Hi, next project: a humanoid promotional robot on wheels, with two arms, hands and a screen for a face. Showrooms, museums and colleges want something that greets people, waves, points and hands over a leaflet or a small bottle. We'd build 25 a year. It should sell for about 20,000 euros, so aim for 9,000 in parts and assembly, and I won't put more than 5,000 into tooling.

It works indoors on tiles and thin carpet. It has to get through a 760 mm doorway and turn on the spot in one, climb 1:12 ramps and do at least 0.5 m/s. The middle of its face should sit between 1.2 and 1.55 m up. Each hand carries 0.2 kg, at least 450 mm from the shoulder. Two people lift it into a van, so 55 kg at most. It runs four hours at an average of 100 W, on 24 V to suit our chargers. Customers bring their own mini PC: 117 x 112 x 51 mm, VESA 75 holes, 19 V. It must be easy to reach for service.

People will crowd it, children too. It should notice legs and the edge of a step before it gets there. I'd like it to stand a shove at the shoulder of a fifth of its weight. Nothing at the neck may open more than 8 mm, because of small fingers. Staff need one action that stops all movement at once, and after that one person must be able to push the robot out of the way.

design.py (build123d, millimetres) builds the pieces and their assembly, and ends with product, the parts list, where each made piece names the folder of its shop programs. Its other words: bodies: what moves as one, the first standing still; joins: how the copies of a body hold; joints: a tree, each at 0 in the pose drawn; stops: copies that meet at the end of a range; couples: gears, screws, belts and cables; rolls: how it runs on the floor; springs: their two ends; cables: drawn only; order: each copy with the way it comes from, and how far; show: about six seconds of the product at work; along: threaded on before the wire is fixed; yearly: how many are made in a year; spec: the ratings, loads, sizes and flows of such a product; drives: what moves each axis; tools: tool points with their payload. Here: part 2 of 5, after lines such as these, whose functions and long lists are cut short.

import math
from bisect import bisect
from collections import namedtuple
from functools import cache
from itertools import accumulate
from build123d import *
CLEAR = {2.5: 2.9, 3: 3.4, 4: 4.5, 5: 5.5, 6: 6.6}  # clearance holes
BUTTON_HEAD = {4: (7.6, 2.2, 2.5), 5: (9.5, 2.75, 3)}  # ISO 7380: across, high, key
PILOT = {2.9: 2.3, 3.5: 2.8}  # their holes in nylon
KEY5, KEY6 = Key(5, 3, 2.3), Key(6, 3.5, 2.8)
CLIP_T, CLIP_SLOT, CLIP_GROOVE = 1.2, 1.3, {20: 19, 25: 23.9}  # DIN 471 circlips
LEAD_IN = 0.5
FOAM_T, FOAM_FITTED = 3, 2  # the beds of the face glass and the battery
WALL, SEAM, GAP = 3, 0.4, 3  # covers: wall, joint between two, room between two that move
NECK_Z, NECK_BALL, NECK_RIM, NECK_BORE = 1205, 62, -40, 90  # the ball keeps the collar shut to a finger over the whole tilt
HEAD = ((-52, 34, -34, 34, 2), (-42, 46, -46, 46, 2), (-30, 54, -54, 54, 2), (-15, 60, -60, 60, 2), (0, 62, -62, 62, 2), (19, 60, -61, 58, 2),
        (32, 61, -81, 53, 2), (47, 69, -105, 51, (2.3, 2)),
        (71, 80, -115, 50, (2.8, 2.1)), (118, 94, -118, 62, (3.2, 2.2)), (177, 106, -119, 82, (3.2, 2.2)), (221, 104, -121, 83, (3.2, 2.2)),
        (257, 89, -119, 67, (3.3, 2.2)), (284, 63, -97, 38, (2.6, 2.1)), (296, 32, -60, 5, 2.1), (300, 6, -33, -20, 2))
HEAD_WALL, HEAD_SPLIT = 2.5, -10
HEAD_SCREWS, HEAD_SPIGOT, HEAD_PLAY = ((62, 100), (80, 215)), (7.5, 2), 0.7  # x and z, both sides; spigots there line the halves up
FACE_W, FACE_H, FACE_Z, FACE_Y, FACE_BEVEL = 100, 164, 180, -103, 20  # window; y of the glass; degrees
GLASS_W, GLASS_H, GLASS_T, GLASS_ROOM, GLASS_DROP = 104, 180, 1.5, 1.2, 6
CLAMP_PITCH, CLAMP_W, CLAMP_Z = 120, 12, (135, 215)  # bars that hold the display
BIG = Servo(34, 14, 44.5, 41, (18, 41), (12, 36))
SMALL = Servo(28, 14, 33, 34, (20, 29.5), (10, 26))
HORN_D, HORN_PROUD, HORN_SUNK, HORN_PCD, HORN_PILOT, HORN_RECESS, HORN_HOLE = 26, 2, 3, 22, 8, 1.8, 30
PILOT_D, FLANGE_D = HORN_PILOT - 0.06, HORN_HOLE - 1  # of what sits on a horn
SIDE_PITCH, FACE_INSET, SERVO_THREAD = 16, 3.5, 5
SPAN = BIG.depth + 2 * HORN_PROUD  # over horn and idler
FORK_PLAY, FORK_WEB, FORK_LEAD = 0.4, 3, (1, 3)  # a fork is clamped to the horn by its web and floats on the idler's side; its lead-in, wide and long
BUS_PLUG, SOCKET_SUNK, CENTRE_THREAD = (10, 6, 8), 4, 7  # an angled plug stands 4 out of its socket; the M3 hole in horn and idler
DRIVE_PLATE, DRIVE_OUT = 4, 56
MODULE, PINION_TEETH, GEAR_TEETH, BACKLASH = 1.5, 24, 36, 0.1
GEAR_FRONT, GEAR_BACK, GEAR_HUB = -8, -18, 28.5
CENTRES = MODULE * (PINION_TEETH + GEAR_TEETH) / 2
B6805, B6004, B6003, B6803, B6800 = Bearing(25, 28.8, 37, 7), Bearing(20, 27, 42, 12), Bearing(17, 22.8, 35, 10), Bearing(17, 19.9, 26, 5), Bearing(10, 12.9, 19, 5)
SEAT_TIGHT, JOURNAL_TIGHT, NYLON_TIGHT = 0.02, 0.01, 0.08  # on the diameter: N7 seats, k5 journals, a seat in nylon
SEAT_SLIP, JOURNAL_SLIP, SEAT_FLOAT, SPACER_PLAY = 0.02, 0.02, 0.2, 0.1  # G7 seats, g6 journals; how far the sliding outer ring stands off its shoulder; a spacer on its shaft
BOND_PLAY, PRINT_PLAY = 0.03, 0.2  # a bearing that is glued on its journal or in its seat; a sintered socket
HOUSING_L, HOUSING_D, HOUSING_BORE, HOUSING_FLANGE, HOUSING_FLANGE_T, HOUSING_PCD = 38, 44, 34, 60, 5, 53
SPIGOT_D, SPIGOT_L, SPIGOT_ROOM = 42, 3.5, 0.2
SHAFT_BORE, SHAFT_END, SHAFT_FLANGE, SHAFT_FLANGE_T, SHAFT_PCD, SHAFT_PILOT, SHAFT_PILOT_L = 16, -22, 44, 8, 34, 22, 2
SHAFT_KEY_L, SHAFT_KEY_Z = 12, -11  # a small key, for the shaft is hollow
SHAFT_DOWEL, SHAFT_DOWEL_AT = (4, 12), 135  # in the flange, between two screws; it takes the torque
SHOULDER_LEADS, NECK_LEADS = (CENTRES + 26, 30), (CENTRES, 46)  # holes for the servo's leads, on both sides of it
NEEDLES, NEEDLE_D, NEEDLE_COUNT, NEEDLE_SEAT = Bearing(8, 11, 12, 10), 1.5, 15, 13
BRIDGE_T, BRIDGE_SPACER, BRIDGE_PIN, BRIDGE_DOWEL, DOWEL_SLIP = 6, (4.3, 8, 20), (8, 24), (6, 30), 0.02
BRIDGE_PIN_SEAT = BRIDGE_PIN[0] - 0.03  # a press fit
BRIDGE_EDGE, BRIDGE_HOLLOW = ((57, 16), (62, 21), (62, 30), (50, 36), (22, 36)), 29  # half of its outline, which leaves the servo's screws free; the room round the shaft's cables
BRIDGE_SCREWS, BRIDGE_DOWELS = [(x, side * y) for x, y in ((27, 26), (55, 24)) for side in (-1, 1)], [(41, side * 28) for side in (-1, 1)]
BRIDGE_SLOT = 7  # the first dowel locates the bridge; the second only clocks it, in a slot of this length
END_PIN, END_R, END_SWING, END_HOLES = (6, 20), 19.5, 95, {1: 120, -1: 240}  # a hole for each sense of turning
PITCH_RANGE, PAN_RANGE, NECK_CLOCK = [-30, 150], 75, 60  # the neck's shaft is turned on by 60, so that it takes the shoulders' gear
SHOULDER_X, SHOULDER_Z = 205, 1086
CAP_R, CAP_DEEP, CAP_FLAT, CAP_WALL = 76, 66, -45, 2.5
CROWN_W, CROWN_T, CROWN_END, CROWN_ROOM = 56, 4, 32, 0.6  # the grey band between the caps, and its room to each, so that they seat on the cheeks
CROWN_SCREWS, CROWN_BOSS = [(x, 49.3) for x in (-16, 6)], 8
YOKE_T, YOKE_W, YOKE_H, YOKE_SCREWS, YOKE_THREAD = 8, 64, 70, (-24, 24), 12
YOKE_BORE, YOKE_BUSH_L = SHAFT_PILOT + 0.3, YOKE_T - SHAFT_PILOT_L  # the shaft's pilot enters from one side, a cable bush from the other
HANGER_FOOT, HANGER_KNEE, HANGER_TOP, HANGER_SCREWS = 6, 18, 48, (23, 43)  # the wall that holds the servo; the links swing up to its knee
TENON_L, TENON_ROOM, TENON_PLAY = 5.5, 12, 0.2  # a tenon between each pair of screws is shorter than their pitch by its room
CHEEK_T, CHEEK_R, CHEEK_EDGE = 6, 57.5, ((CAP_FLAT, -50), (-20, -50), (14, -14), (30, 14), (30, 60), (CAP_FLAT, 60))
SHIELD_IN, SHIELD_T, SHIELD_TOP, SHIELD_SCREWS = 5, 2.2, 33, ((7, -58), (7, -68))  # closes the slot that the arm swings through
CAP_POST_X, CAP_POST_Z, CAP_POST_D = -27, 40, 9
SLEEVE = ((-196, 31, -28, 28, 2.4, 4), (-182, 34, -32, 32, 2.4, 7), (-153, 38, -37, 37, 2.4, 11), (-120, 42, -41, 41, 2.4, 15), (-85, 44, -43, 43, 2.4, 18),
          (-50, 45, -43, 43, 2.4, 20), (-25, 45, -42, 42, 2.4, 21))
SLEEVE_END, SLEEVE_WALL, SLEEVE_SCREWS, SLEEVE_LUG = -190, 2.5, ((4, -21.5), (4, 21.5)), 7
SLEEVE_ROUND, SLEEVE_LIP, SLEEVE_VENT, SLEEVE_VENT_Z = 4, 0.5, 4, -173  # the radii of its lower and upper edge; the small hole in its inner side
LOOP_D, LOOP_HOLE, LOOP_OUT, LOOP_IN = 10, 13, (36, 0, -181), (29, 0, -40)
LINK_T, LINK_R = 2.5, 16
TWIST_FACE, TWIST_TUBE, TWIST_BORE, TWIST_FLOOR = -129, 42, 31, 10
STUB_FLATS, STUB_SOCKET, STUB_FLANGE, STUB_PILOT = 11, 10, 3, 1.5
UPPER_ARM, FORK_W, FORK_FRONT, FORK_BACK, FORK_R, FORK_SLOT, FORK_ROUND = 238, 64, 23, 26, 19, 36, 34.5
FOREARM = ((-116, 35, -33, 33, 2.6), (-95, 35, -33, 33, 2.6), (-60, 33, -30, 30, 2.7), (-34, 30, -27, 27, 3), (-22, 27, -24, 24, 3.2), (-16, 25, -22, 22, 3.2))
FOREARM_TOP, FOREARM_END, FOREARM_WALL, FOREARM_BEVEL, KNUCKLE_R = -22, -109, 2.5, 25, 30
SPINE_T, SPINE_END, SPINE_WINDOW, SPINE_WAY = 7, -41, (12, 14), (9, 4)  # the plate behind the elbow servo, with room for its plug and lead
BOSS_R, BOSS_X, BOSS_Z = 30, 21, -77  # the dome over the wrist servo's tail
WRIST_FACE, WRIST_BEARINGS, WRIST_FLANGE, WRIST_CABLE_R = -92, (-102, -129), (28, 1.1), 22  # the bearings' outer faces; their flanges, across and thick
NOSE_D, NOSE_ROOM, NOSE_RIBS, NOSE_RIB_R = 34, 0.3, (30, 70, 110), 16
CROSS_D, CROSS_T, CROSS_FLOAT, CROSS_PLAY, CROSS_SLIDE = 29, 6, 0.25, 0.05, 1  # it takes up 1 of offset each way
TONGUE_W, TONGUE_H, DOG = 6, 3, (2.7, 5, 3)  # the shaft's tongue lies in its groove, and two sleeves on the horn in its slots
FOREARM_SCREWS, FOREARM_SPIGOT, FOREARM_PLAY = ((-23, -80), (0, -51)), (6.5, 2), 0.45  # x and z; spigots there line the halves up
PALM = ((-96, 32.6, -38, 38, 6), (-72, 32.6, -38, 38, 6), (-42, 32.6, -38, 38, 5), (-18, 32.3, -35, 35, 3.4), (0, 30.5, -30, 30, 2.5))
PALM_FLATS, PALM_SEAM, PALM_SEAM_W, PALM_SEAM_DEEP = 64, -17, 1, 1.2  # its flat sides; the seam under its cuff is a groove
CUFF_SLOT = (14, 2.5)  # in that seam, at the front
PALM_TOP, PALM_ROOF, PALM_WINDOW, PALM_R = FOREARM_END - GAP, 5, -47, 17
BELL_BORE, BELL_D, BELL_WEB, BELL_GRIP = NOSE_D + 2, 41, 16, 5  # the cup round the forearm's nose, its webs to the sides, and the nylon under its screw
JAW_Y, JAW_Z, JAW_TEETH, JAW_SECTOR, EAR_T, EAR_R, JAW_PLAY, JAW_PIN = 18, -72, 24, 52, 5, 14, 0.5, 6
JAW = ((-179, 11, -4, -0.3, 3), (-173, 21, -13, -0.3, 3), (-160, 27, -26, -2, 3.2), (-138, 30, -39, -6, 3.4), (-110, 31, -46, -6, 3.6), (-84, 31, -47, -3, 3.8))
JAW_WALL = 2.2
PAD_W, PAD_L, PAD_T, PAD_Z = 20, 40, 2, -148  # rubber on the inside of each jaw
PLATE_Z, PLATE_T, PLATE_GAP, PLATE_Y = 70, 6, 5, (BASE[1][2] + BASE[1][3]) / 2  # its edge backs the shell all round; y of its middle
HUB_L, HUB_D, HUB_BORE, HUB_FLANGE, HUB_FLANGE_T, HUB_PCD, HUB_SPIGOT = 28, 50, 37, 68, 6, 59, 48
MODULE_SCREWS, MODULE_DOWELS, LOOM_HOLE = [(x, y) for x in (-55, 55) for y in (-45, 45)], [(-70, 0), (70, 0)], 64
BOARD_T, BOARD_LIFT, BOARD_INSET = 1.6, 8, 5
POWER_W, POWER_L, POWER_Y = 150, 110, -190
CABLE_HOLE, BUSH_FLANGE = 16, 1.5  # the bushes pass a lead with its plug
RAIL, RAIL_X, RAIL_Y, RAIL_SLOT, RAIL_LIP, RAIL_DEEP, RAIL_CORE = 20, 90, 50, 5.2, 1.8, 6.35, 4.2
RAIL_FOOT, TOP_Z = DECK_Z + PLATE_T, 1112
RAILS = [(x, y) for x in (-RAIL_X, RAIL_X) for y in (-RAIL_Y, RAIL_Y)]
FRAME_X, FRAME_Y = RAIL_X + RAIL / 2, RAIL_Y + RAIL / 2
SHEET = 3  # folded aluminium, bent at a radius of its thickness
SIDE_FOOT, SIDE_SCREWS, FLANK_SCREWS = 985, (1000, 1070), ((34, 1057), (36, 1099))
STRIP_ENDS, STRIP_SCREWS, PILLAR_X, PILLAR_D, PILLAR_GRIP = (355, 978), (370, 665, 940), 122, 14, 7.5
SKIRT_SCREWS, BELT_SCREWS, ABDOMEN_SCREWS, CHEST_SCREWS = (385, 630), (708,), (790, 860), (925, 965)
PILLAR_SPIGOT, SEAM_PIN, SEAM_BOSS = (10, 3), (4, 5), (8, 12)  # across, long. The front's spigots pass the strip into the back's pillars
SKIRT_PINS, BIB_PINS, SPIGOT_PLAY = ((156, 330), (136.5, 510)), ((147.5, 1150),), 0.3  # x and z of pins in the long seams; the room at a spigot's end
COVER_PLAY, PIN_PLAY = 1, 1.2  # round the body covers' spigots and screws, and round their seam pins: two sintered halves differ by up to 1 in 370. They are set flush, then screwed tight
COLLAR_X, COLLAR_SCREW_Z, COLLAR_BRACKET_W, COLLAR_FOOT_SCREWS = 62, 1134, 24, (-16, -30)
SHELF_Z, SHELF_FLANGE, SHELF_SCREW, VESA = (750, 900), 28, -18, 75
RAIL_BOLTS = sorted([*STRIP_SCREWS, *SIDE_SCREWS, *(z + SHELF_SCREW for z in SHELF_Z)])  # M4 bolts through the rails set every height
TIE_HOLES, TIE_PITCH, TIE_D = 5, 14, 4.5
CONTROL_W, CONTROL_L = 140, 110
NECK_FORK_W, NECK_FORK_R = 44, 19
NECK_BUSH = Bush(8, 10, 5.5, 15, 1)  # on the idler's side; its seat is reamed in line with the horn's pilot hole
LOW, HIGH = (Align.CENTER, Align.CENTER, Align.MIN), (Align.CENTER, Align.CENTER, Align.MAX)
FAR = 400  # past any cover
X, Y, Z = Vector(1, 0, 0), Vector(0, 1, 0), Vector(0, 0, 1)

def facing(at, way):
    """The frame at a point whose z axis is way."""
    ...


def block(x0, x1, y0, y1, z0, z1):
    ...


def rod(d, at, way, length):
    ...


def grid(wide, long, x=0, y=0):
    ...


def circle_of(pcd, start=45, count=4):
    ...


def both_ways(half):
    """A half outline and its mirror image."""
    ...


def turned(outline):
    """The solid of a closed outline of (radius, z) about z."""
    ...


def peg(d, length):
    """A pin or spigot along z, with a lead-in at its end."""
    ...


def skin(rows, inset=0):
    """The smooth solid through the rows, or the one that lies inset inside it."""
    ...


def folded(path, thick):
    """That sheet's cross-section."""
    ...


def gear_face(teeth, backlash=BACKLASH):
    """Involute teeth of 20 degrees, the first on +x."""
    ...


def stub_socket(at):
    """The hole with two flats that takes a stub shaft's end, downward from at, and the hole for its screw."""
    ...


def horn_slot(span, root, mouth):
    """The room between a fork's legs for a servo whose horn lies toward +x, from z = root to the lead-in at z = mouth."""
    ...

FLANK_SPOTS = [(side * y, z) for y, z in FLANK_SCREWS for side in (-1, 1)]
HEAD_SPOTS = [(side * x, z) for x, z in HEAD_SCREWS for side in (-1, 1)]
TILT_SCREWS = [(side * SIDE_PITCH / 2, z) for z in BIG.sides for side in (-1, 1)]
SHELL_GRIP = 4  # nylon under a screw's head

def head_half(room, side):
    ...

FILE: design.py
def make_head_back():
    with BuildPart() as room:
        add(skin(HEAD, HEAD_WALL))
        add(block(-SIDE_PITCH + 1, SIDE_PITCH - 1, BIG.width / 2, FAR, BIG.sides[0] - 6, BIG.sides[1] + 6), mode=Mode.SUBTRACT)  # seat of the tilt servo
    with BuildPart() as head:
        add(head_half(room.part, 1))
        with Locations(*[facing((x, HEAD_SPLIT, z), -Y) for x, z in HEAD_SPOTS]):
            add(peg(*HEAD_SPIGOT))
        with Locations(*[facing((x, HEAD_SPLIT + SHELL_GRIP, z), Y) for x, z in HEAD_SPOTS]):
            Hole((3.5 + HEAD_PLAY) / 2, SHELL_GRIP + HEAD_SPIGOT[1])
            Cylinder(3.8, FAR, align=LOW, mode=Mode.SUBTRACT)
        with Locations(*[facing((x, BIG.width / 2 + SHELL_GRIP, z), Y) for x, z in TILT_SCREWS]):
            Hole(CLEAR[2.5] / 2, SHELL_GRIP)
            Cylinder(2.9, FAR, align=LOW, mode=Mode.SUBTRACT)
    return head.part


def make_glass_gasket():
    with BuildPart() as gasket:
        with BuildSketch():
            with Locations((0, -GLASS_DROP)):
                RectangleRounded(GLASS_W + 2 * GLASS_ROOM, GLASS_H + 2 * GLASS_ROOM, 5)
            RectangleRounded(FACE_W, FACE_H, 2, mode=Mode.SUBTRACT)
        extrude(amount=-FOAM_T)
    return gasket.part


def make_display_clamp():
    with BuildPart() as bar:
        with BuildSketch():
            SlotCenterToCenter(CLAMP_PITCH, CLAMP_W)
            with GridLocations(CLAMP_PITCH, 0, 2, 1):
                Circle(CLEAR[3] / 2, mode=Mode.SUBTRACT)
        extrude(amount=SHEET)
    return bar.part


# ======== Shoulder and upper arm, about the shoulder's centre with x outward. Left and right share these pieces.

@cache
def cap_round(inset):
    """The shoulder's round, about the roll axis."""
    with BuildPart() as solid:
        with BuildSketch():
            Ellipse(CAP_R - inset, CAP_DEEP - inset)
            split(bisect_by=Plane.YZ, keep=Keep.BOTTOM)
        revolve(axis=Axis.Y)
    return solid.part


CAP_POSTS = [(CAP_POST_X, side * CAP_POST_Z) for side in (-1, 1)]
ROLL_SCREWS = [(side * SIDE_PITCH / 2, z) for z in BIG.sides for side in (-1, 1)]


CHEEK_OUT, CHEEK_SEAT = YOKE_W / 2 + CHEEK_T, B6800.outside + BOND_PLAY
YOKE_PLATES = ((CAP_FLAT, YOKE_SCREWS), (BIG.width / 2, HANGER_SCREWS))  # flange and wall: x of the inner face, z of the screws in its edges
YOKE_DOWEL = circle_of(SHAFT_PCD, SHAFT_DOWEL_AT - 90)[0]


def tenon(heights):
    """The middle and length of the tenon between two screws."""
    return sum(heights) / 2, min(heights[1] - heights[0] - TENON_ROOM, 2 * YOKE_T)


def edge_screws(heights):
    return [facing((side * YOKE_W / 2, z, YOKE_T / 2), X * side) for z in heights for side in (-1, 1)]


def yoke_plate(outline, heights):
    """A plate between the cheeks, with a tenon and two threads in each edge. It lies in x and y as the shoulder does in y and z."""
    middle, long = tenon(heights)
    with BuildPart() as plate:
        with BuildSketch():
            Polygon(*both_ways(outline), align=None)
            with Locations((0, middle)):
                Rectangle(YOKE_W + 2 * TENON_L, long)
        extrude(amount=YOKE_T)
        with Locations(*edge_screws(heights)):
            Hole(4 / 2, YOKE_THREAD)
    return plate.part


def make_yoke():
    with BuildPart() as yoke:
        add(yoke_plate([(YOKE_W / 2, -YOKE_H / 2), (YOKE_W / 2, YOKE_H / 2)], YOKE_SCREWS))
        Hole(YOKE_BORE / 2)
        with Locations(*circle_of(SHAFT_PCD, 0)):
            Hole(CLEAR[4] / 2)
        with Locations(YOKE_DOWEL):
            Hole((SHAFT_DOWEL[0] + DOWEL_SLIP) / 2)
    return yoke.part


def make_yoke_wall():
    with BuildPart() as wall:
        add(yoke_plate([(BIG.depth / 2, HANGER_FOOT), (BIG.depth / 2, HANGER_KNEE), (YOKE_W / 2, HANGER_KNEE), (YOKE_W / 2, HANGER_TOP)], HANGER_SCREWS))
        with Locations(*ROLL_SCREWS):
            Hole(CLEAR[2.5] / 2)
    return wall.part


def make_yoke_cheek():
    """Lies in x and y as the shoulder does in x and z."""
    with BuildPart() as cheek:
        with BuildSketch() as outline:
            Polygon(*CHEEK_EDGE, align=None)
            Circle(CHEEK_R, mode=Mode.INTERSECT)
            fillet(outline.vertices().filter_by_position(Axis.X, CAP_FLAT + 1, FAR), 6)
            for x, heights in YOKE_PLATES:
                middle, long = tenon(heights)
                with Locations((x + YOKE_T / 2, middle)):
                    Rectangle(YOKE_T + TENON_PLAY, long + TENON_PLAY, mode=Mode.SUBTRACT)
                with Locations(*[(x + YOKE_T / 2, z) for z in heights]):
                    Circle(CLEAR[4] / 2, mode=Mode.SUBTRACT)
            for spots, d in ((CAP_POSTS, CAP_POST_D + 0.5), (CROWN_SCREWS, CLEAR[3])):
                with Locations(*spots):
                    Circle(d / 2, mode=Mode.SUBTRACT)
        extrude(amount=CHEEK_T)
        with Locations((0, 0, CHEEK_T)):
            CounterSinkHole(CHEEK_SEAT / 2, CHEEK_SEAT / 2 + LEAD_IN, CHEEK_T, 90)
    return cheek.part


def make_yoke_crown():
    """A shelf over the roll servo, inside the shield's sweep, ties it to the cheeks."""
    (_, level), (tip, _), half = *CROWN_SCREWS, CROWN_W / 2 - CROWN_ROOM
    with BuildPart() as room:
        add(cap_round(CROWN_T))
        split(bisect_by=Plane.YZ.offset(CAP_FLAT + CROWN_T))
        add(block(CAP_FLAT, tip, -FAR, FAR, level - CROWN_BOSS / 2 + 0.2, level), mode=Mode.SUBTRACT)
    with BuildPart() as crown:
        add(cap_round(0))
        add(block(CAP_FLAT, FAR, -half, half, CROWN_END, FAR), mode=Mode.INTERSECT)
        add(room.part, mode=Mode.SUBTRACT)
        add(block(CAP_FLAT, 0, -FAR, FAR, 0, (YOKE_H + SEAM) / 2), mode=Mode.SUBTRACT)
        for x, z in CROWN_SCREWS:
            add(rod(CROWN_BOSS, (x, -YOKE_W / 2, z), Y, YOKE_W))
        with Locations(*[facing((x, side * YOKE_W / 2, z), Y) for x, z in CROWN_SCREWS for side in (-1, 1)]):
            Hole(PILOT[2.9] / 2, 9)
    return crown.part


def piloted(long):
    """As (radius, z): a pilot that reaches long into a horn's recess, and the flange that is screwed to that horn."""
    pilot = PILOT_D / 2
    return [(pilot - 0.3, -long), (pilot, 0.3 - long), (pilot, 0), (FLANGE_D / 2, 0), (FLANGE_D / 2, STUB_FLANGE)]


def horn_piece(outline):
    with BuildPart() as piece:
        add(turned([(0, outline[0][1]), *outline, (0, outline[-1][1])]))
        with Locations(*circle_of(HORN_PCD)):
            Hole(CLEAR[2.5] / 2, STUB_FLANGE)
    return piece.part


TRUNNION_BEARING = (YOKE_W + CHEEK_T - B6800.width) / 2  # from the arm's middle
TRUNNION_L, TRUNNION_R = TRUNNION_BEARING + B6800.width - SPAN / 2 - LINK_T, (B6800.bore - JOURNAL_TIGHT) / 2
TRUNNION_OUTLINE = [*piloted(LINK_T + STUB_PILOT), (TRUNNION_R, STUB_FLANGE), (TRUNNION_R, TRUNNION_L - LEAD_IN), (TRUNNION_R - LEAD_IN, TRUNNION_L)]
HORN_CAP_OUTLINE = [*piloted(STUB_PILOT), *[(r, STUB_FLANGE - z) for r, z in piloted(FORK_WEB + STUB_PILOT)[2::-1]]]


def make_trunnion():
    """Its pilot lines link and horn up; its journal slides in the bearing, which thus takes no thrust from the servo."""
    return horn_piece(TRUNNION_OUTLINE)


def make_horn_cap():
    """One way round, it clamps a fork's web to the horn; the other way, it centres the idler in the fork's bore."""
    return horn_piece(HORN_CAP_OUTLINE)


def cap_shell(side):
    reach = math.sqrt(CHEEK_R ** 2 - (CAP_FLAT + CAP_WALL) ** 2) + SEAM
    with BuildPart() as room:
        add(cap_round(CAP_WALL))
        split(bisect_by=Plane.YZ.offset(CAP_FLAT + CAP_WALL))
        for x, z in CAP_POSTS:
            add(rod(CAP_POST_D + 3, (x, side * CHEEK_OUT, z), Y * side, FAR), mode=Mode.SUBTRACT)
    with BuildPart() as cap:
        add(cap_round(0))
        add(block(CAP_FLAT, FAR, side * CROWN_W / 2, side * FAR, -FAR, FAR), mode=Mode.INTERSECT)
        add(room.part, mode=Mode.SUBTRACT)
        for deep, high in ((SEAM, reach), (BUTTON_HEAD[4][1] + SEAM, YOKE_SCREWS[1] + 5)):  # the notch for the cheek and its screws
            add(block(CAP_FLAT, CAP_FLAT + CAP_WALL, 0, side * (CHEEK_OUT + deep), -high, high), mode=Mode.SUBTRACT)
    return cap.part


def make_cap_front():
    with BuildPart() as cap:
        add(cap_shell(-1))
        with Locations(*[facing((x, -CHEEK_OUT, z), Y) for x, z in CAP_POSTS]):  # posts that reach through both cheeks
            add(peg(CAP_POST_D, 2 * CHEEK_OUT))
            with Locations((0, 0, 2 * CHEEK_OUT)):
                Hole(PILOT[3.5] / 2, 12)
    return cap.part


def make_cap_back():
    with BuildPart() as cap:
        add(cap_shell(1))
        with Locations(*[facing((x, CHEEK_OUT + SHELL_GRIP, z), Y) for x, z in CAP_POSTS]):
            Hole(1.95, SHELL_GRIP)
            Cylinder(3.8, FAR, align=LOW, mode=Mode.SUBTRACT)
    return cap.part


TWIST_MIDDLE = TWIST_FACE + BIG.depth / 2
TWIST_SCREWS = [(x, TWIST_MIDDLE + side * SIDE_PITCH / 2) for x in BIG.sides for side in (-1, 1)]
TWIST_END = SLEEVE_END + SLEEVE_WALL  # where the housing stands on the sleeve's floor


def make_arm_link():
    """Lies in x and y as the arm does in x and z."""
    foot, knee, toe, heel = TWIST_MIDDLE - SIDE_PITCH, -CAP_R - 6, BIG.sides[1] + 6, BUS_PLUG[0] / 2 + 1.5  # the heel leaves the servo's plug free
    with BuildPart() as link:
        with BuildSketch() as outline:
            Polygon((-LINK_R, 0), (-LINK_R, knee), (heel, TWIST_MIDDLE + BUS_PLUG[1]), (heel, foot), (toe, foot), (toe, TWIST_MIDDLE + SIDE_PITCH), (LINK_R, knee), (LINK_R, 0), align=None)
            fillet(outline.vertices().filter_by_position(Axis.Y, -FAR, -1), 5)
            Circle(LINK_R)
            with Locations(*circle_of(HORN_PCD), *TWIST_SCREWS):
                Circle(CLEAR[2.5] / 2, mode=Mode.SUBTRACT)
            with Locations(*SHIELD_SCREWS):
                Circle(CLEAR[3] / 2, mode=Mode.SUBTRACT)
            Circle(HORN_PILOT / 2, mode=Mode.SUBTRACT)
            with Locations((0, knee / 2 + 7)):
                SlotCenterToCenter(18, 12, rotation=90, mode=Mode.SUBTRACT)
        extrude(amount=LINK_T)
    return link.part


def make_shoulder_shield():
    """Turns with the arm, under the yoke's crown."""
    (x, high), (_, low) = SHIELD_SCREWS
    with BuildPart() as shield:
        add(cap_round(SHIELD_IN))
        add(cap_round(SHIELD_IN + SHIELD_T), mode=Mode.SUBTRACT)
        add(block(LINK_R + 1, FAR, 1.5 - CROWN_W / 2, CROWN_W / 2 - 1.5, -FAR, SHIELD_TOP), mode=Mode.INTERSECT)
        add(block(x - 5, LINK_R + 6, -SPAN / 2, SPAN / 2, low - 5, high + 5))
        with Locations(*[facing((x, side * SPAN / 2, z), Y) for x, z in SHIELD_SCREWS for side in (-1, 1)]):
            Hole(PILOT[2.9] / 2, 9)
    return shield.part


def twist_foot(grow):
    """The housing's outline where it stands in the sleeve."""
    with BuildSketch(Plane.XY.offset(TWIST_END)) as foot:
        Circle(TWIST_TUBE / 2 + grow)
        SlotArc(Edge.make_line(*SLEEVE_SCREWS), SLEEVE_LUG + 2 * grow)
    return foot.sketch


def make_twist_housing():
    with BuildPart() as housing:
        extrude(twist_foot(0), amount=B6003.width + 2, dir=Z)
        with Locations((0, 0, TWIST_END)):
            Cylinder(TWIST_TUBE / 2, TWIST_FACE - TWIST_END, align=LOW)
        add(block(0, BIG.tail - 3, -SPAN / 2, SPAN / 2, TWIST_FACE - TWIST_FLOOR, TWIST_FACE))
        for side in (-1, 1):  # cheeks between servo and links; the screws close their play
            add(block(BIG.sides[0] - 5, BIG.tail - 3, side * (BIG.width + PRINT_PLAY) / 2, side * SPAN / 2, TWIST_FACE, TWIST_MIDDLE + SIDE_PITCH - 2))
        chamfer(housing.edges().group_by(Axis.Z)[-1].filter_by_position(Axis.Y, -BIG.width / 2 - 1, BIG.width / 2 + 1), FORK_LEAD[0])
        with Locations((0, 0, TWIST_END)):
            Hole(TWIST_BORE / 2, TWIST_FACE - TWIST_END)
            Hole((B6003.outside - NYLON_TIGHT) / 2, B6003.width)
            Cone(B6003.outside / 2 + LEAD_IN, B6003.outside / 2 - LEAD_IN, 2 * LEAD_IN, align=LOW, mode=Mode.SUBTRACT)
        with Locations(*[facing((x, 0, z), Y) for x, z in TWIST_SCREWS]):
            Hole(CLEAR[2.5] / 2)
        with Locations(*[(x, y, TWIST_END) for x, y in SLEEVE_SCREWS]):
            Hole(PILOT[2.9] / 2, 9)
    return housing.part


LOOP_OUT_WAY, LOOP_IN_WAY = Vector(0.6, 0, -0.8), Vector(-0.6, 0, -0.8)


def make_sleeve():
    with BuildPart() as room:
        add(skin(SLEEVE, SLEEVE_WALL))
        split(bisect_by=Plane.XY.offset(TWIST_END + 2))
        extrude(twist_foot(0.2), amount=3, dir=Z)
    with BuildPart() as sleeve:
        add(skin(SLEEVE))
        add(block(-FAR, FAR, -FAR, FAR, SLEEVE_END, SLEEVE[-1][0] - 8), mode=Mode.INTERSECT)
        fillet(sleeve.faces().sort_by(Axis.Z)[0].edges(), SLEEVE_ROUND)
        add(cap_round(-GAP), mode=Mode.SUBTRACT)
        fillet(sleeve.edges(Select.NEW), SLEEVE_LIP)
        add(room.part, mode=Mode.SUBTRACT)
        with Locations((0, 0, SLEEVE_END)):
            Hole(TWIST_BORE / 2, SLEEVE_WALL)
            with Locations(*SLEEVE_SCREWS):
                Hole(1.65, SLEEVE_WALL)
        with Locations(facing(LOOP_OUT, LOOP_OUT_WAY)):
            Hole(LOOP_HOLE / 2, 14)
        add(rod(SLEEVE_VENT, (0, 0, SLEEVE_VENT_Z), -X, FAR), mode=Mode.SUBTRACT)
    return sleeve.part


STUB_THREAD, TWIST_STUB, TWIST_R = 14, TWIST_FACE - HORN_PROUD - TWIST_END + STUB_SOCKET, (B6003.bore - BOND_PLAY) / 2
TWIST_OUTLINE = [*piloted(STUB_PILOT), (TWIST_R, STUB_FLANGE), (TWIST_R, TWIST_STUB - LEAD_IN), (TWIST_R - LEAD_IN, TWIST_STUB)]


def flats(across, start, end):
    """What two flats take off a shaft along z."""
    return [block(side * across / 2, side * HORN_D, -HORN_D, HORN_D, start, end) for side in (-1, 1)]


def stub_shaft(blank, length):
    """The blank with two flats and a thread in its end."""
    with BuildPart() as shaft:
        add(blank)
        add(flats(STUB_FLATS, length - STUB_SOCKET, length), mode=Mode.SUBTRACT)
        with Locations((0, 0, length)):
            Hole(5 / 2, STUB_THREAD)
    return shaft.part


def make_twist_shaft():
    return stub_shaft(horn_piece(TWIST_OUTLINE), TWIST_STUB)


# ======== Elbow and forearm, about the elbow's axis

FORK_TOP, FORK_BOSS, FORK_BORE = UPPER_ARM + SLEEVE_END - GAP, UPPER_ARM + TWIST_END, FLANGE_D + PRINT_PLAY


def horn_seats(bore):
    """What a fork's legs need: holes for a horn cap in a web toward +x, and a bore on the idler's side."""
    with BuildPart() as seats:
        with BuildSketch(Plane.YZ):
            Circle(HORN_PILOT / 2)
            with Locations(*circle_of(HORN_PCD)):
                Circle(CLEAR[2.5] / 2)
        extrude(amount=SPAN)
        add(rod(FORK_BORE, (SPAN / 2 + FORK_WEB, 0, 0), X, SPAN))
        add(rod(bore, (0, 0, 0), -X, SPAN))
    return seats.part


def make_elbow_fork():
    with BuildPart() as fork:
        with BuildSketch(Plane.YZ):
            Circle(FORK_R)
            Polygon((-FORK_R, 0), (FORK_R, 0), (FORK_BACK, FORK_SLOT - 6), (FORK_BACK, FORK_TOP), (-FORK_FRONT, FORK_TOP), align=None)
        extrude(amount=FORK_W / 2, both=True)
        fillet(fork.faces().filter_by(Axis.X).edges(), 3)
        Cylinder(FORK_ROUND, FAR, mode=Mode.INTERSECT)
        add(horn_slot(SPAN, FORK_SLOT, -FORK_R), mode=Mode.SUBTRACT)
        with Locations((0, 0, FORK_TOP)):
            Cylinder(B6003.ring / 2, FORK_BOSS - FORK_TOP, align=LOW)
        add(stub_socket(FORK_BOSS), mode=Mode.SUBTRACT)
        add(horn_seats(FORK_BORE), mode=Mode.SUBTRACT)
    return fork.part


WRIST_MIDDLE = WRIST_FACE + SMALL.depth / 2
ELBOW_SCREWS = [(side * SIDE_PITCH / 2, -z) for z in BIG.sides for side in (-1, 1)]
WRIST_SCREWS = [(x, WRIST_MIDDLE + side * SIDE_PITCH / 2) for x in SMALL.sides for side in (-1, 1)]


NOSE_TOP, NOSE_END, NOSE_BORE = WRIST_BEARINGS[0] - WRIST_FLANGE[1], WRIST_BEARINGS[1] + WRIST_FLANGE[1] + NOSE_ROOM, B6803.outside - NYLON_TIGHT
WRIST_SPAN = WRIST_BEARINGS[0] - WRIST_BEARINGS[1]
WRIST_SPACER = (B6803.bore + SPACER_PLAY, B6803.ring, WRIST_SPAN - 2 * B6803.width)
# The shaft stops short of its socket's floor, so the palm's screw clamps collar, inner rings, spacer and palm together
WRIST_HEAD, WRIST_STUB, WRIST_R = WRIST_FACE - HORN_PROUD - 2 * CROSS_FLOAT - CROSS_T + TONGUE_H - WRIST_BEARINGS[0], WRIST_SPAN + STUB_SOCKET - LEAD_IN, (B6803.bore - JOURNAL_SLIP) / 2
WRIST_OUTLINE = [(B6803.ring / 2 - LEAD_IN, -WRIST_HEAD), (B6803.ring / 2, LEAD_IN - WRIST_HEAD), (B6803.ring / 2, 0), (WRIST_R, 0), (WRIST_R, WRIST_STUB - LEAD_IN), (WRIST_R - LEAD_IN, WRIST_STUB)]
DOGS = circle_of(HORN_PCD, 0, 2)


def make_wrist_shaft():
    """Its collar seats at z = 0, and its z points to the hand."""
    with BuildPart() as blank:
        add(turned([(0, -WRIST_HEAD), *WRIST_OUTLINE, (0, WRIST_STUB)]))
        add(flats(TONGUE_W, -WRIST_HEAD, TONGUE_H - WRIST_HEAD), mode=Mode.SUBTRACT)
    return stub_shaft(blank.part, WRIST_STUB)


def make_wrist_spacer():
    return make_ring(*WRIST_SPACER)


def cross_plan():
    with BuildSketch() as plan:
        Circle(CROSS_D / 2)
        with PolarLocations(HORN_PCD / 2 - CROSS_SLIDE + CROSS_D / 4, 2):
            SlotCenterToCenter(CROSS_D / 2, DOG[1] + CROSS_PLAY, mode=Mode.SUBTRACT)
    return plan.sketch


def make_cross_disc():
    """An Oldham disc: it slides along x on the horn's sleeves, and along y on the shaft's tongue."""
    with BuildPart() as disc:
        extrude(cross_plan(), amount=CROSS_T)
        with Locations((0, 0, CROSS_T)):
            Box(TONGUE_W + CROSS_PLAY, CROSS_D, TONGUE_H, align=HIGH, mode=Mode.SUBTRACT)
    return disc.part

def forearm_body(inset):
    with BuildPart() as body:
        add(skin(FOREARM, inset))
        with Locations(Location((BOSS_X, 0, BOSS_Z), (0, 90, 0))):
            Sphere(BOSS_R - inset)
        add(block(-FAR, FAR, -FAR, FAR, FOREARM_END + inset, FOREARM_TOP - inset), mode=Mode.INTERSECT)
        split(bisect_by=Plane(Location((0, 0, FOREARM_TOP), (FOREARM_BEVEL, 0, 0))).offset(-inset), keep=Keep.BOTTOM)  # clears the fork when bent
    return body.part


def knuckle():
    """The bracket up the elbow servo's back and over its nose."""
    with BuildPart() as bracket:
        with BuildSketch(Plane.YZ):
            Circle(KNUCKLE_R)
            Circle(KNUCKLE_R - SHELL_GRIP, mode=Mode.SUBTRACT)
            with Locations((-BIG.width / 2, BIG.nose + 1)):
                Rectangle(BIG.width + SPINE_T, KNUCKLE_R, align=Align.MIN, mode=Mode.INTERSECT)
            with Locations((BIG.width / 2, SPINE_END)):
                Rectangle(SPINE_T, BIG.nose + 6 - SPINE_END, align=Align.MIN)
        extrude(amount=BIG.depth / 2 - 1, both=True)
    return bracket.part


@cache
def forearm_half(face):
    """The left forearm's front (-1) or back (1) half. The back carries both servos and the wrist's bearings; the front is only a cover."""
    seats = [(x, BIG.width / 2, z) for x, z in ELBOW_SCREWS] + [(x, SMALL.width / 2, z) for x, z in WRIST_SCREWS]
    with BuildPart() as room:
        add(forearm_body(FOREARM_WALL))
        for x, z in FOREARM_SCREWS:
            add(rod(9.5, (x, -FAR, z), Y, 2 * FAR), mode=Mode.SUBTRACT)
        if face > 0:
            add(block(1 - BIG.depth / 2, BIG.depth / 2 - 1, BIG.width / 2, FAR, SPINE_END, 0), mode=Mode.SUBTRACT)
            for x, z in WRIST_SCREWS:
                add(rod(8.5, (x, SMALL.width / 2, z), Y, FAR), mode=Mode.SUBTRACT)
            split(bisect_by=Plane.XY.offset(NOSE_TOP))  # a thick floor and ribs hold the nose
            for angle in NOSE_RIBS:
                add(block(NOSE_RIB_R, FAR, -WALL / 2, WALL / 2, NOSE_TOP, WRIST_FACE - 1).rotate(Axis.Z, angle), mode=Mode.SUBTRACT)
    with BuildPart() as half:
        add(forearm_body(0))
        split(bisect_by=Plane((0, 0, 0), z_dir=Y * face))
        add(room.part, mode=Mode.SUBTRACT)
        add(block(-BIG.depth / 2 - 0.3, BIG.depth / 2 + 0.3, -BIG.width / 2 - 0.3, BIG.width / 2, -BIG.tail - 0.5, 0), mode=Mode.SUBTRACT)
        with BuildSketch(Plane.XY.offset(FOREARM_END)):  # the hand's cable swings in this arc
            SlotArc(CenterArc((0, 0), WRIST_CABLE_R - 1.5, 130, 100), 9.5)
        extrude(amount=NOSE_TOP - FOREARM_END, mode=Mode.SUBTRACT)
        with Locations(facing(LOOP_IN, LOOP_IN_WAY)):
            Hole(LOOP_D / 2 + 0.7, 9)
        if face > 0:
            add(knuckle())
            add(rod(NOSE_D, (0, 0, NOSE_END), Z, NOSE_TOP - NOSE_END))
            with Locations(facing((0, 0, NOSE_TOP), Z), facing((0, 0, NOSE_END), -Z)):
                CounterSinkHole(NOSE_BORE / 2, NOSE_BORE / 2 + NOSE_ROOM, NOSE_TOP - NOSE_END, 90)
            with Locations(*[facing((x, 0, z), -Y) for x, z in FOREARM_SCREWS]):
                add(peg(*FOREARM_SPIGOT))
            with Locations((0, BIG.width / 2, 0)):
                Box(SPINE_WINDOW[0], 3 * SPINE_T, SPINE_WINDOW[1], mode=Mode.SUBTRACT)
                Box(SPINE_WAY[0], 2 * SPINE_WAY[1], BIG.tail, align=HIGH, mode=Mode.SUBTRACT)
            with Locations(*[facing(at, Y) * Pos(0, 0, SHELL_GRIP) for at in seats]):
                Hole(CLEAR[2.5] / 2, SHELL_GRIP)
                Cylinder(2.7, FAR, align=LOW, mode=Mode.SUBTRACT)
            with Locations(*[facing((x, SHELL_GRIP, z), Y) for x, z in FOREARM_SCREWS]):
                Hole(1.65, SHELL_GRIP + FOREARM_SPIGOT[1])
                Cylinder(3.1, FAR, align=LOW, mode=Mode.SUBTRACT)
        else:
            add(block(-4, 4, 0, -BIG.width / 2 - 4.5, 0, -BIG.tail - 1), mode=Mode.SUBTRACT)  # the lead from the upper arm
            add(rod(NOSE_D + 2 * NOSE_ROOM, (0, 0, NOSE_END), Z, NOSE_TOP - NOSE_END), mode=Mode.SUBTRACT)
            with Locations(*[facing((x, 0, z), Y) for x, z in FOREARM_SCREWS]):
                Hole((FOREARM_SPIGOT[0] + FOREARM_PLAY) / 2, FOREARM_SPIGOT[1] + SPIGOT_PLAY)
                Hole(PILOT[2.9] / 2, 11)
    return half.part


def make_forearm(face, side):
    with BuildPart() as half:
        add(forearm_half(face))
        if side < 0:
            mirror(about=Plane.YZ, mode=Mode.REPLACE)
    return half.part


# ======== Claw, from the palm's top face down

EAR_IN = SMALL.depth / 2 + HORN_PROUD
PALM_SLOT = EAR_IN + EAR_T + JAW_PLAY
PALM_BOSS, PALM_GRIP, EAR_GRIP = WRIST_BEARINGS[1] - PALM_TOP, 4, 2
BELL_FLOOR, BELL_END = PALM_BOSS - 2, PALM_BOSS - STUB_SOCKET - BELL_GRIP
PAD_SEAT = Plane((0, -PAD_T, PAD_Z), x_dir=X, z_dir=Y)
GRIP_SCREWS = [(side * SIDE_PITCH / 2, JAW_Z + z) for z in SMALL.sides for side in (-1, 1)]


def palm_side(grow):
    """The palm as seen along the jaws' pivots."""
    with BuildSketch(Plane.YZ) as outline:
        with Locations((0, JAW_Z)):
            SlotCenterToCenter(2 * JAW_Y, 2 * (PALM_R + grow))
        wide = JAW_Y + PALM_R + grow
        Polygon((-wide, JAW_Z), (wide, JAW_Z), (wide + 6, PALM_WINDOW), (wide + 6, 1), (-wide - 6, 1), (-wide - 6, PALM_WINDOW), align=None)
    return outline.sketch


def make_palm():
    seat = JAW_Y + SMALL.width / 2
    with BuildPart() as room:
        add(skin(PALM, WALL))
        add(block(-PALM_SLOT, PALM_SLOT, -FAR, seat, -FAR, -PALM_ROOF), mode=Mode.INTERSECT)
        add(block(-PALM_SLOT, PALM_SLOT, -FAR, FAR, -FAR, PALM_WINDOW))
        add(block(-SMALL.depth / 2, SMALL.depth / 2, seat, FAR, JAW_Z + SMALL.sides[0] - 4, 0), mode=Mode.SUBTRACT)  # the grip servo's wall
        Cylinder(BELL_D / 2, -BELL_END, align=HIGH, mode=Mode.SUBTRACT)
        Box(FAR, BELL_WEB, -BELL_END, align=HIGH, mode=Mode.SUBTRACT)
    with BuildPart() as seam:
        with Locations((0, 0, PALM_SEAM)):
            Box(FAR, FAR, PALM_SEAM_W)
        add(skin(PALM, PALM_SEAM_DEEP), mode=Mode.SUBTRACT)
    with BuildPart() as palm:
        extrude(palm_side(0), amount=FAR, both=True)
        add(skin(PALM), mode=Mode.INTERSECT)
        Box(PALM_FLATS, FAR, FAR, mode=Mode.INTERSECT)
        add(seam.part, mode=Mode.SUBTRACT)
        add(room.part, mode=Mode.SUBTRACT)
        with BuildSketch(Plane.XZ.offset(BELL_D / 2 + WALL)):
            with Locations((0, PALM_SEAM)):
                SlotOverall(*CUFF_SLOT)
        extrude(amount=FAR, mode=Mode.SUBTRACT)
        with BuildSketch():  # the cup, open to the cable ways on both sides
            Circle(BELL_BORE / 2)
            Rectangle(2 * WRIST_CABLE_R, BUS_PLUG[0] + 1)
        extrude(amount=BELL_FLOOR, mode=Mode.SUBTRACT)
        add(rod(B6803.ring, (0, 0, BELL_FLOOR), Z, PALM_BOSS - BELL_FLOOR))
        add(stub_socket(PALM_BOSS), mode=Mode.SUBTRACT)
        with BuildSketch():  # the grip servo's plug passes one of these
            with GridLocations(2 * WRIST_CABLE_R, 0, 2, 1):
                RectangleRounded(BUS_PLUG[2] + 0.6, BUS_PLUG[0] + 1, 1)
        extrude(amount=BELL_END, mode=Mode.SUBTRACT)
        with Locations(*[facing((x, seat + EAR_GRIP, z), Y) for x, z in GRIP_SCREWS]):
            Hole(CLEAR[2.5] / 2, EAR_GRIP)
            Cylinder(2.6, 10, align=LOW, mode=Mode.SUBTRACT)
        for side in (-1, 1):
            with Locations(facing((side * (PALM_SLOT + PALM_GRIP), -JAW_Y, JAW_Z), X * side)):
                Hole(CLEAR[3] / 2, PALM_GRIP)
                Cylinder(3.1, 10, align=LOW, mode=Mode.SUBTRACT)
            with Locations(facing((side * PALM_SLOT, JAW_Y, JAW_Z), X * side)):  # the rear jaw's sleeves run here
                Hole((HORN_PILOT + PRINT_PLAY) / 2, 10)
    return palm.part


def jaw_body(phase):
    """A jaw in the front one's place; phase turns its teeth."""
    top = JAW_Z - PALM_R - GAP
    with BuildSketch(Plane.YZ) as ear:
        with Locations((-JAW_Y, JAW_Z)):
            add(gear_face(JAW_TEETH, 0.25), rotation=phase)
            Polygon((0, 0), *[(30 * math.cos(a), 30 * math.sin(a)) for a in map(math.radians, (-JAW_SECTOR, 0, JAW_SECTOR))], align=None, mode=Mode.INTERSECT)
            Circle(EAR_R)
            Polygon((-EAR_R, 0), (-EAR_R - 3, top - JAW_Z - 4), (EAR_R - 5, top - JAW_Z - 4), (EAR_R - 5, 0), align=None)
    with BuildPart() as room:
        add(skin(JAW[2:], JAW_WALL))
        add(block(-FAR, FAR, -FAR, FAR, JAW[2][0] + 2, top - 5), mode=Mode.INTERSECT)
        with Locations((0, -JAW_Y - 4, top - 6)):  # the powder leaves here
            Cylinder(6, 20, align=LOW)
    with BuildPart() as jaw:
        add(skin(JAW))
        with BuildSketch(PAD_SEAT) as land:  # a flat for the pad
            RectangleRounded(PAD_W + 1, PAD_L + 1, 4.5)
        extrude(land.sketch, amount=-6)
        extrude(land.sketch, amount=PAD_T, mode=Mode.SUBTRACT)
        extrude(palm_side(GAP), amount=FAR, both=True, mode=Mode.SUBTRACT)
        add(room.part, mode=Mode.SUBTRACT)
        for side in (-1, 1):
            extrude(ear.sketch.moved(Pos(side * EAR_IN, 0, 0)), amount=EAR_T, dir=X * side)
    return jaw.part


def make_front_jaw():
    with BuildPart() as jaw:
        add(jaw_body(0))
        with Locations(facing((0, -JAW_Y, JAW_Z), X)):
            Cylinder(JAW_PIN + 2, 2 * EAR_IN)
            Hole(JAW_PIN / 2 + 0.15)
    return jaw.part


def make_rear_jaw():
    with BuildPart() as jaw:
        add(jaw_body(180 / JAW_TEETH))
        add(horn_slot(2 * EAR_IN, JAW_Z - PALM_R, JAW_Z + EAR_R), mode=Mode.SUBTRACT)
        with Locations(Plane((EAR_IN + EAR_GRIP, -JAW_Y, JAW_Z), x_dir=Y, z_dir=X)):
            with Locations(*circle_of(HORN_PCD)):
                Hole(CLEAR[2.5] / 2, EAR_GRIP)
                Cylinder(2.45, EAR_T, align=LOW, mode=Mode.SUBTRACT)
            Hole((HORN_PILOT + PRINT_PLAY) / 2, FAR)
        mirror(about=Plane.XZ, mode=Mode.REPLACE)
    return jaw.part


def make_grip_pad():
    with BuildPart() as pad:
        with BuildSketch():
            RectangleRounded(PAD_W, PAD_L, 4)
        extrude(amount=PAD_T)
    return pad.part


PIN_THREAD, PIN_EDGE, JAW_SLEEVE = 8, 0.3, (3.2, PILOT_D, 10)


def make_jaw_pin():
    with BuildPart() as pin:
        Cylinder(JAW_PIN / 2, 2 * PALM_SLOT, align=LOW)
        chamfer(pin.edges().filter_by(GeomType.CIRCLE), PIN_EDGE)
        with Locations((0, 0, 0), (0, 0, 2 * PALM_SLOT)):
            Hole(3 / 2, PIN_THREAD)
    return pin.part


# ======== Hollow-shaft drive of the shoulders and the neck. Tapped holes stand at their major diameter.

def housing_outlines(bearing, first, end, spigot, tube, bore, flange, flange_t):
    """A flanged tube with a spigot: its outside and its inside, as (radius, z). One bearing is pressed in to z = first, and the other slides in at the end."""
    tight, slip, start, floor = (bearing.outside - SEAT_TIGHT) / 2, (bearing.outside + SEAT_SLIP) / 2, -SPIGOT_L, end - bearing.width - SEAT_FLOAT
    outside = [(spigot / 2 - LEAD_IN, start), (spigot / 2, start + LEAD_IN), (spigot / 2, 0), (flange / 2 - LEAD_IN, 0), (flange / 2, LEAD_IN), (flange / 2, flange_t),
               (tube / 2, flange_t), (tube / 2, end - LEAD_IN), (tube / 2 - LEAD_IN, end)]
    inside = [(tight + LEAD_IN, start), (tight, start + LEAD_IN), (tight, first + bearing.width), (bore / 2, first + bearing.width),
              (bore / 2, floor), (slip, floor), (slip, end - LEAD_IN), (slip + LEAD_IN, end)]
    return outside, inside


def journals(bearing, start, shoulder):
    """As (radius, z): a journal that bearings slide along, and a short tight seat for the one at the shoulder."""
    slip, tight, seat = (bearing.bore - JOURNAL_SLIP) / 2, (bearing.bore + JOURNAL_TIGHT) / 2, shoulder - bearing.width
    return [(slip - LEAD_IN, start), (slip, start + LEAD_IN), (slip, seat - LEAD_IN), (tight, seat), (tight, shoulder)]


DRIVE_HOUSING = housing_outlines(B6805, -SPIGOT_L, HOUSING_L, SPIGOT_D, HOUSING_D, HOUSING_BORE, HOUSING_FLANGE, HOUSING_FLANGE_T)
WHEEL_HOUSING = housing_outlines(B6004, 0, HUB_L, HUB_SPIGOT, HUB_D, HUB_BORE, HUB_FLANGE, HUB_FLANGE_T)


def flanged_housing(outlines, pcd):
    with BuildPart() as housing:
        add(turned(outlines[0] + outlines[1][::-1]))
        with Locations(*circle_of(pcd)):
            Hole(CLEAR[4] / 2, 10)
    return housing.part


def make_drive_housing():
    return flanged_housing(DRIVE_HOUSING, HOUSING_PCD)


def make_wheel_housing():
    return flanged_housing(WHEEL_HOUSING, HUB_PCD)


SHAFT_MOUTH, SHAFT_SPACER = SHAFT_BORE + 2, (B6805.bore + SPACER_PLAY, GEAR_HUB, HOUSING_L + SPIGOT_L - 2 * B6805.width)
SHAFT_OUTLINE = [*journals(B6805, SHAFT_END, HOUSING_L), (GEAR_HUB / 2, HOUSING_L),
                 (GEAR_HUB / 2, DRIVE_OUT - SHAFT_FLANGE_T), (SHAFT_FLANGE / 2, DRIVE_OUT - SHAFT_FLANGE_T), (SHAFT_FLANGE / 2, DRIVE_OUT - LEAD_IN), (SHAFT_FLANGE / 2 - LEAD_IN, DRIVE_OUT),
                 (SHAFT_PILOT / 2, DRIVE_OUT), (SHAFT_PILOT / 2, DRIVE_OUT + SHAFT_PILOT_L - LEAD_IN), (SHAFT_PILOT / 2 - LEAD_IN, DRIVE_OUT + SHAFT_PILOT_L)]


def key_frame(key, radius, at):
    """The floor of a keyseat on the +x side of a shaft along z."""
    return Plane((radius - key.sunk, 0, at), x_dir=Z, z_dir=X)


def keyseat(key, radius, at, length):
    with BuildPart() as seat:
        with BuildSketch(key_frame(key, radius, at)):
            SlotOverall(length, key.width)
        extrude(amount=key.width)
    return seat.part


def keyway(key, radius, start, end):
    return block(0, radius + key.proud, -key.width / 2, key.width / 2, start, end)


def clip_groove(d, top):
    return turned([(CLIP_GROOVE[d] / 2, top), (d, top), (d, top - CLIP_SLOT), (CLIP_GROOVE[d] / 2, top - CLIP_SLOT)])


def make_hollow_shaft():
    with BuildPart() as shaft:
        add(turned([(SHAFT_BORE / 2, SHAFT_END), *SHAFT_OUTLINE, (SHAFT_BORE / 2, DRIVE_OUT + SHAFT_PILOT_L)]))
        chamfer(shaft.edges().filter_by(GeomType.CIRCLE).group_by(SortBy.RADIUS)[0], (SHAFT_MOUTH - SHAFT_BORE) / 2)  # the cable twists in this bore
        add(clip_groove(B6805.bore, GEAR_BACK), mode=Mode.SUBTRACT)
        add(keyseat(KEY5, B6805.bore / 2, SHAFT_KEY_Z, SHAFT_KEY_L), mode=Mode.SUBTRACT)
        with Locations((0, 0, DRIVE_OUT)):
            with PolarLocations(SHAFT_PCD / 2, 4):
                Hole(4 / 2, SHAFT_FLANGE_T)
            with Locations(circle_of(SHAFT_PCD, SHAFT_DOWEL_AT)[0]):
                Hole(SHAFT_DOWEL[0] / 2, SHAFT_FLANGE_T)
    return shaft.part


def make_shaft_spacer():
    return make_ring(*SHAFT_SPACER)


GEAR_BORE, END_SPOTS = B6805.bore, {sense: circle_of(2 * END_R, angle)[0] for sense, angle in END_HOLES.items()}


def make_gear():
    with BuildPart() as gear:
        extrude(gear_face(GEAR_TEETH).moved(Pos(0, 0, GEAR_BACK)), amount=GEAR_FRONT - GEAR_BACK)
        with Locations((0, 0, GEAR_FRONT)):
            Cylinder(GEAR_HUB / 2, -SPIGOT_L - GEAR_FRONT, align=LOW)
        Hole(GEAR_BORE / 2, -GEAR_BACK)
        chamfer(gear.edges().filter_by(GeomType.CIRCLE).filter_by(lambda e: e.is_closed and e.radius < GEAR_HUB / 2 - 1), LEAD_IN)
        with Locations(*END_SPOTS.values()):
            Hole(END_PIN[0] / 2, -GEAR_BACK)
        add(keyway(KEY5, B6805.bore / 2, GEAR_BACK, 0), mode=Mode.SUBTRACT)
    return gear.part


PINION_L, PINION_HUB = -GEAR_BACK - HORN_PROUD, -GEAR_FRONT - HORN_PROUD


def make_pinion():
    """Stands on the horn at z = 0."""
    with BuildPart() as pinion:
        extrude(gear_face(PINION_TEETH).moved(Pos(0, 0, PINION_HUB)), amount=PINION_L - PINION_HUB)
        Cylinder(FLANGE_D / 2, PINION_HUB, align=LOW)
        Cylinder(PILOT_D / 2, STUB_PILOT, align=HIGH)
        with Locations(*circle_of(HORN_PCD)):
            Hole(CLEAR[2.5] / 2, PINION_L)
        with Locations((0, 0, PINION_L)):
            CounterSinkHole((NEEDLES.outside - SEAT_TIGHT) / 2, NEEDLES.outside / 2 + LEAD_IN, NEEDLE_SEAT, 90)
    return pinion.part


BRIDGE_Z = -DRIVE_PLATE - BRIDGE_SPACER[2] - BRIDGE_T


def bridge_slot():
    with BuildSketch() as slot:
        with Locations(BRIDGE_DOWELS[1]):
            SlotOverall(BRIDGE_SLOT, BRIDGE_DOWEL[0] + DOWEL_SLIP, rotation=90)
    return slot.sketch


def bridge_blank():
    """A horseshoe; the ends of its horns stop the gear's pin."""
    stop = [tuple(Vector(r, -END_PIN[0] / 2).rotate(Axis.Z, 180 - END_SWING))[:2] for r in (END_R + 8, END_R - 8)]
    half = [*BRIDGE_EDGE, *stop]
    with BuildPart() as bridge:
        with BuildSketch() as outline:
            Polygon(*half, *[(x, -y) for x, y in half[::-1]], align=None)
            Circle(BRIDGE_HOLLOW / 2, mode=Mode.SUBTRACT)
            fillet(outline.vertices().filter_by(lambda v: abs(v.Y) > END_R), 3)
            for spots, d in ((BRIDGE_SCREWS, CLEAR[4]), (BRIDGE_DOWELS[:1], BRIDGE_DOWEL[0] + DOWEL_SLIP), ([(CENTRES, 0)], BRIDGE_PIN_SEAT)):
                with Locations(*spots):
                    Circle(d / 2, mode=Mode.SUBTRACT)
        extrude(amount=BRIDGE_T)
    return bridge.part


def make_bridge():
    with BuildPart() as bridge:
        add(bridge_blank())
        extrude(bridge_slot(), amount=BRIDGE_T, dir=Z, mode=Mode.SUBTRACT)
    return bridge.part


def servo_face_spots(size):
    return [(x, side * (size.width / 2 - FACE_INSET)) for x in size.faces for side in (-1, 1)]


def drive_holes(size):
    """What a drive needs in its plate."""
    with BuildSketch() as holes:
        Circle((SPIGOT_D + SPIGOT_ROOM) / 2)
        with Locations(*circle_of(HOUSING_PCD), *BRIDGE_SCREWS):
            Circle(4 / 2)
        with Locations(*BRIDGE_DOWELS):
            Circle(BRIDGE_DOWEL[0] / 2)
        with Locations((CENTRES, 0)):
            Circle(HORN_HOLE / 2)
            with Locations(*servo_face_spots(size)):
                Circle(CLEAR[2.5] / 2)
    return holes.sketch


def make_side_plate():
    """Its x points down the column."""
    top = -HOUSING_FLANGE / 2 - 5
    with BuildPart() as plate:
        with BuildSketch():
            with Locations(((top + SHOULDER_Z - SIDE_FOOT) / 2, 0)):
                RectangleRounded(SHOULDER_Z - SIDE_FOOT - top, 2 * FRAME_Y, 8)
            add(drive_holes(BIG), mode=Mode.SUBTRACT)
            with Locations(*[(SHOULDER_Z - z, side * RAIL_Y) for z in SIDE_SCREWS for side in (-1, 1)]):
                Circle(CLEAR[4] / 2, mode=Mode.SUBTRACT)
            with Locations(*[(SHOULDER_Z - z, y) for y, z in FLANK_SPOTS]):
                Circle(4 / 2, mode=Mode.SUBTRACT)
            with Locations(*[(SHOULDER_LEADS[0], side * SHOULDER_LEADS[1]) for side in (-1, 1)]):
                Circle(CABLE_HOLE / 2, mode=Mode.SUBTRACT)
        extrude(amount=-DRIVE_PLATE)
    return plate.part


def make_top_plate():
    """Its x points to the back."""
    with BuildPart() as plate:
        with BuildSketch() as outline:
            Rectangle(2 * FRAME_Y, 2 * FRAME_X)
            with Locations((CENTRES + SMALL.tail / 2, 0)):
                Rectangle(SMALL.tail + 8, SMALL.width + 12)
            with GridLocations(0, 2 * FRAME_X, 1, 2):  # room for the shoulders' gears
                Rectangle(2 * RAIL_Y - RAIL - 24, 2 * RAIL + 12, mode=Mode.SUBTRACT)
            fillet(outline.vertices(), 3)
            add(drive_holes(SMALL), mode=Mode.SUBTRACT)
            with Locations(*[(y, x) for x, y in RAILS]):
                Circle(CLEAR[5] / 2, mode=Mode.SUBTRACT)
            with Locations(*[(y, side * COLLAR_X) for y in COLLAR_FOOT_SCREWS for side in (-1, 1)]):
                Circle(4 / 2, mode=Mode.SUBTRACT)
            with Locations(*[(NECK_LEADS[0], side * NECK_LEADS[1]) for side in (-1, 1)]):
                Circle(CABLE_HOLE / 2, mode=Mode.SUBTRACT)
        extrude(amount=-DRIVE_PLATE)
    return plate.part


NECK_FORK_FOOT = TOP_Z + DRIVE_OUT - NECK_Z
NECK_FORK_LEGS = -(SPAN + SHEET) / 2 - FORK_PLAY - NECK_BUSH.thick, (SPAN + SHEET) / 2
NECK_FORK_PATH = [(NECK_FORK_LEGS[k], z) for k, z in ((0, NECK_FORK_R), (0, NECK_FORK_FOOT + SHEET / 2), (1, NECK_FORK_FOOT + SHEET / 2), (1, NECK_FORK_R))]
NECK_FORK_SCREWS = circle_of(SHAFT_PCD, NECK_CLOCK)


def make_neck_fork():
    with BuildPart() as fork:
        extrude(Plane.XZ * folded(NECK_FORK_PATH, SHEET), amount=NECK_FORK_W / 2, both=True)
        with BuildSketch(Plane.YZ):
            Circle(NECK_FORK_R)
            knee, half = NECK_FORK_FOOT + 14, NECK_FORK_W / 2
            Polygon((-half, NECK_FORK_FOOT), (half, NECK_FORK_FOOT), (half, knee), (NECK_FORK_R, 0), (-NECK_FORK_R, 0), (-half, knee), align=None)
        extrude(amount=SPAN, both=True, mode=Mode.INTERSECT)
        add(horn_seats(NECK_BUSH.outside), mode=Mode.SUBTRACT)
        with Locations((0, 0, NECK_FORK_FOOT)):
            Hole(SHAFT_PILOT / 2 + 0.1, SHEET)
            with Locations(*NECK_FORK_SCREWS):
                Hole(CLEAR[4] / 2, SHEET)
            with Locations(circle_of(SHAFT_PCD, 90 + NECK_CLOCK + SHAFT_DOWEL_AT)[0]):
                Hole(SHAFT_DOWEL[0] / 2 + 0.1, SHEET)
    return fork.part


# ======== Column

def rail_section():
    """20 x 20 aluminium profile, slot 5."""
    face, under = RAIL / 2, RAIL / 2 - RAIL_LIP
    half = [(face + 1, RAIL_SLOT / 2), (under, RAIL_SLOT / 2), (under, 5.5), (under - 1.6, 5.5), (face - RAIL_DEEP, 2.55)]
    with BuildSketch() as profile:
        RectangleRounded(RAIL, RAIL, 1.5)
        with PolarLocations(0, 4):
            Polygon(*half, *[(x, -y) for x, y in half[::-1]], align=None, mode=Mode.SUBTRACT)
        Circle(RAIL_CORE / 2, mode=Mode.SUBTRACT)
    return profile.sketch


RAIL_L, RAIL_THREAD = TOP_Z - DRIVE_PLATE - RAIL_FOOT, 14


def make_rail():
    with BuildPart() as rail:
        extrude(rail_section(), amount=RAIL_L)
        with Locations((0, 0, 0), (0, 0, RAIL_L)):
            Hole(5 / 2, RAIL_THREAD)
        with Locations(*[facing((0, 0, z - RAIL_FOOT), X) for z in RAIL_BOLTS]):
            Hole(CLEAR[4] / 2, RAIL)
    return rail.part


DOWEL_D = 8


def make_foot_plate():
    with BuildPart() as plate:
        with BuildSketch():
            RectangleRounded(2 * FRAME_X, 2 * FRAME_Y, 5)
            Circle(LOOM_HOLE / 2, mode=Mode.SUBTRACT)
            for spots, d in ((RAILS, CLEAR[5]), (MODULE_SCREWS, CLEAR[6]), (MODULE_DOWELS, DOWEL_D + 0.3)):
                with Locations(*spots):
                    Circle(d / 2, mode=Mode.SUBTRACT)
        extrude(amount=PLATE_T)
    return plate.part


STRIP_PATH = [(FRAME_X + SHEET / 2, -FRAME_Y), (FRAME_X + SHEET / 2, 0), (PILLAR_X + 9, 0)]
COVER_SCREWS = SKIRT_SCREWS + BELT_SCREWS + ABDOMEN_SCREWS + CHEST_SCREWS


def make_cover_strip():
    with BuildPart() as strip:
        extrude(Plane.XY.offset(STRIP_ENDS[0]) * folded(STRIP_PATH, SHEET), amount=STRIP_ENDS[1] - STRIP_ENDS[0], dir=Z)
        with Locations(*[facing((FRAME_X, -RAIL_Y, z), X) for z in STRIP_SCREWS]):
            Hole(CLEAR[4] / 2, SHEET)
        with Locations(*[facing((FRAME_X, -RAIL_Y, z + SHELF_SCREW), X) for z in SHELF_Z]):  # room for the shelves' nuts
            Hole(6, SHEET)
        with Locations(*[facing((PILLAR_X, 0, z), Y) for z in COVER_SCREWS]):
            Hole((PILLAR_SPIGOT[0] + COVER_PLAY) / 2, SHEET)
    return strip.part


SHELF_X = RAIL_X - RAIL / 2
SHELF_PATH = [(side * (SHELF_X - SHEET / 2), z) for side, z in ((-1, -SHELF_FLANGE), (-1, -SHEET / 2), (1, -SHEET / 2), (1, -SHELF_FLANGE))]
CONTROL_SCREWS = grid(CONTROL_W - 2 * BOARD_INSET, CONTROL_L - 2 * BOARD_INSET)
POWER_SCREWS = grid(POWER_W - 2 * BOARD_INSET, POWER_L - 2 * BOARD_INSET)


def make_shelf():
    """Takes the computer (VESA 75) or the controller board."""
    with BuildPart() as shelf:
        extrude(Plane.XZ * folded(SHELF_PATH, SHEET), amount=FRAME_Y, both=True)
        with Locations(*grid(VESA, VESA)):
            Hole(CLEAR[4] / 2)
        with Locations(*CONTROL_SCREWS):
            Hole(3 / 2)
        Hole(25)  # air
        with Locations(*[facing((0, side * RAIL_Y, SHELF_SCREW), X) for side in (-1, 1)]):
            Hole(CLEAR[4] / 2)
        with Locations(Plane.YZ * Pos(0, SHELF_SCREW)):
            with GridLocations(TIE_PITCH, 0, TIE_HOLES, 1):
                Hole(TIE_D / 2)
    return shelf.part


COLLAR_PATH = [(COLLAR_FOOT_SCREWS[-1] - 8, SHEET / 2), (0, SHEET / 2), (0, COLLAR_SCREW_Z - TOP_Z + 9)]


def make_collar_bracket():
    with BuildPart() as bracket:
        extrude(Plane.YZ * folded(COLLAR_PATH, SHEET), amount=COLLAR_BRACKET_W / 2, both=True)
        with Locations(*[(0, y) for y in COLLAR_FOOT_SCREWS]):
            Hole(CLEAR[4] / 2, SHEET)
        with Locations(facing((0, 0, COLLAR_SCREW_Z - TOP_Z), Y)):
            Hole((PILLAR_SPIGOT[0] + SPIGOT_PLAY) / 2, SHEET)
    return bracket.part


# ======== Chassis

def unit_spots(size, x, y, turn):
    return [(x + side * size.pitch / 2 * (not turn), y + side * size.pitch / 2 * bool(turn)) for side in (-1, 1)]
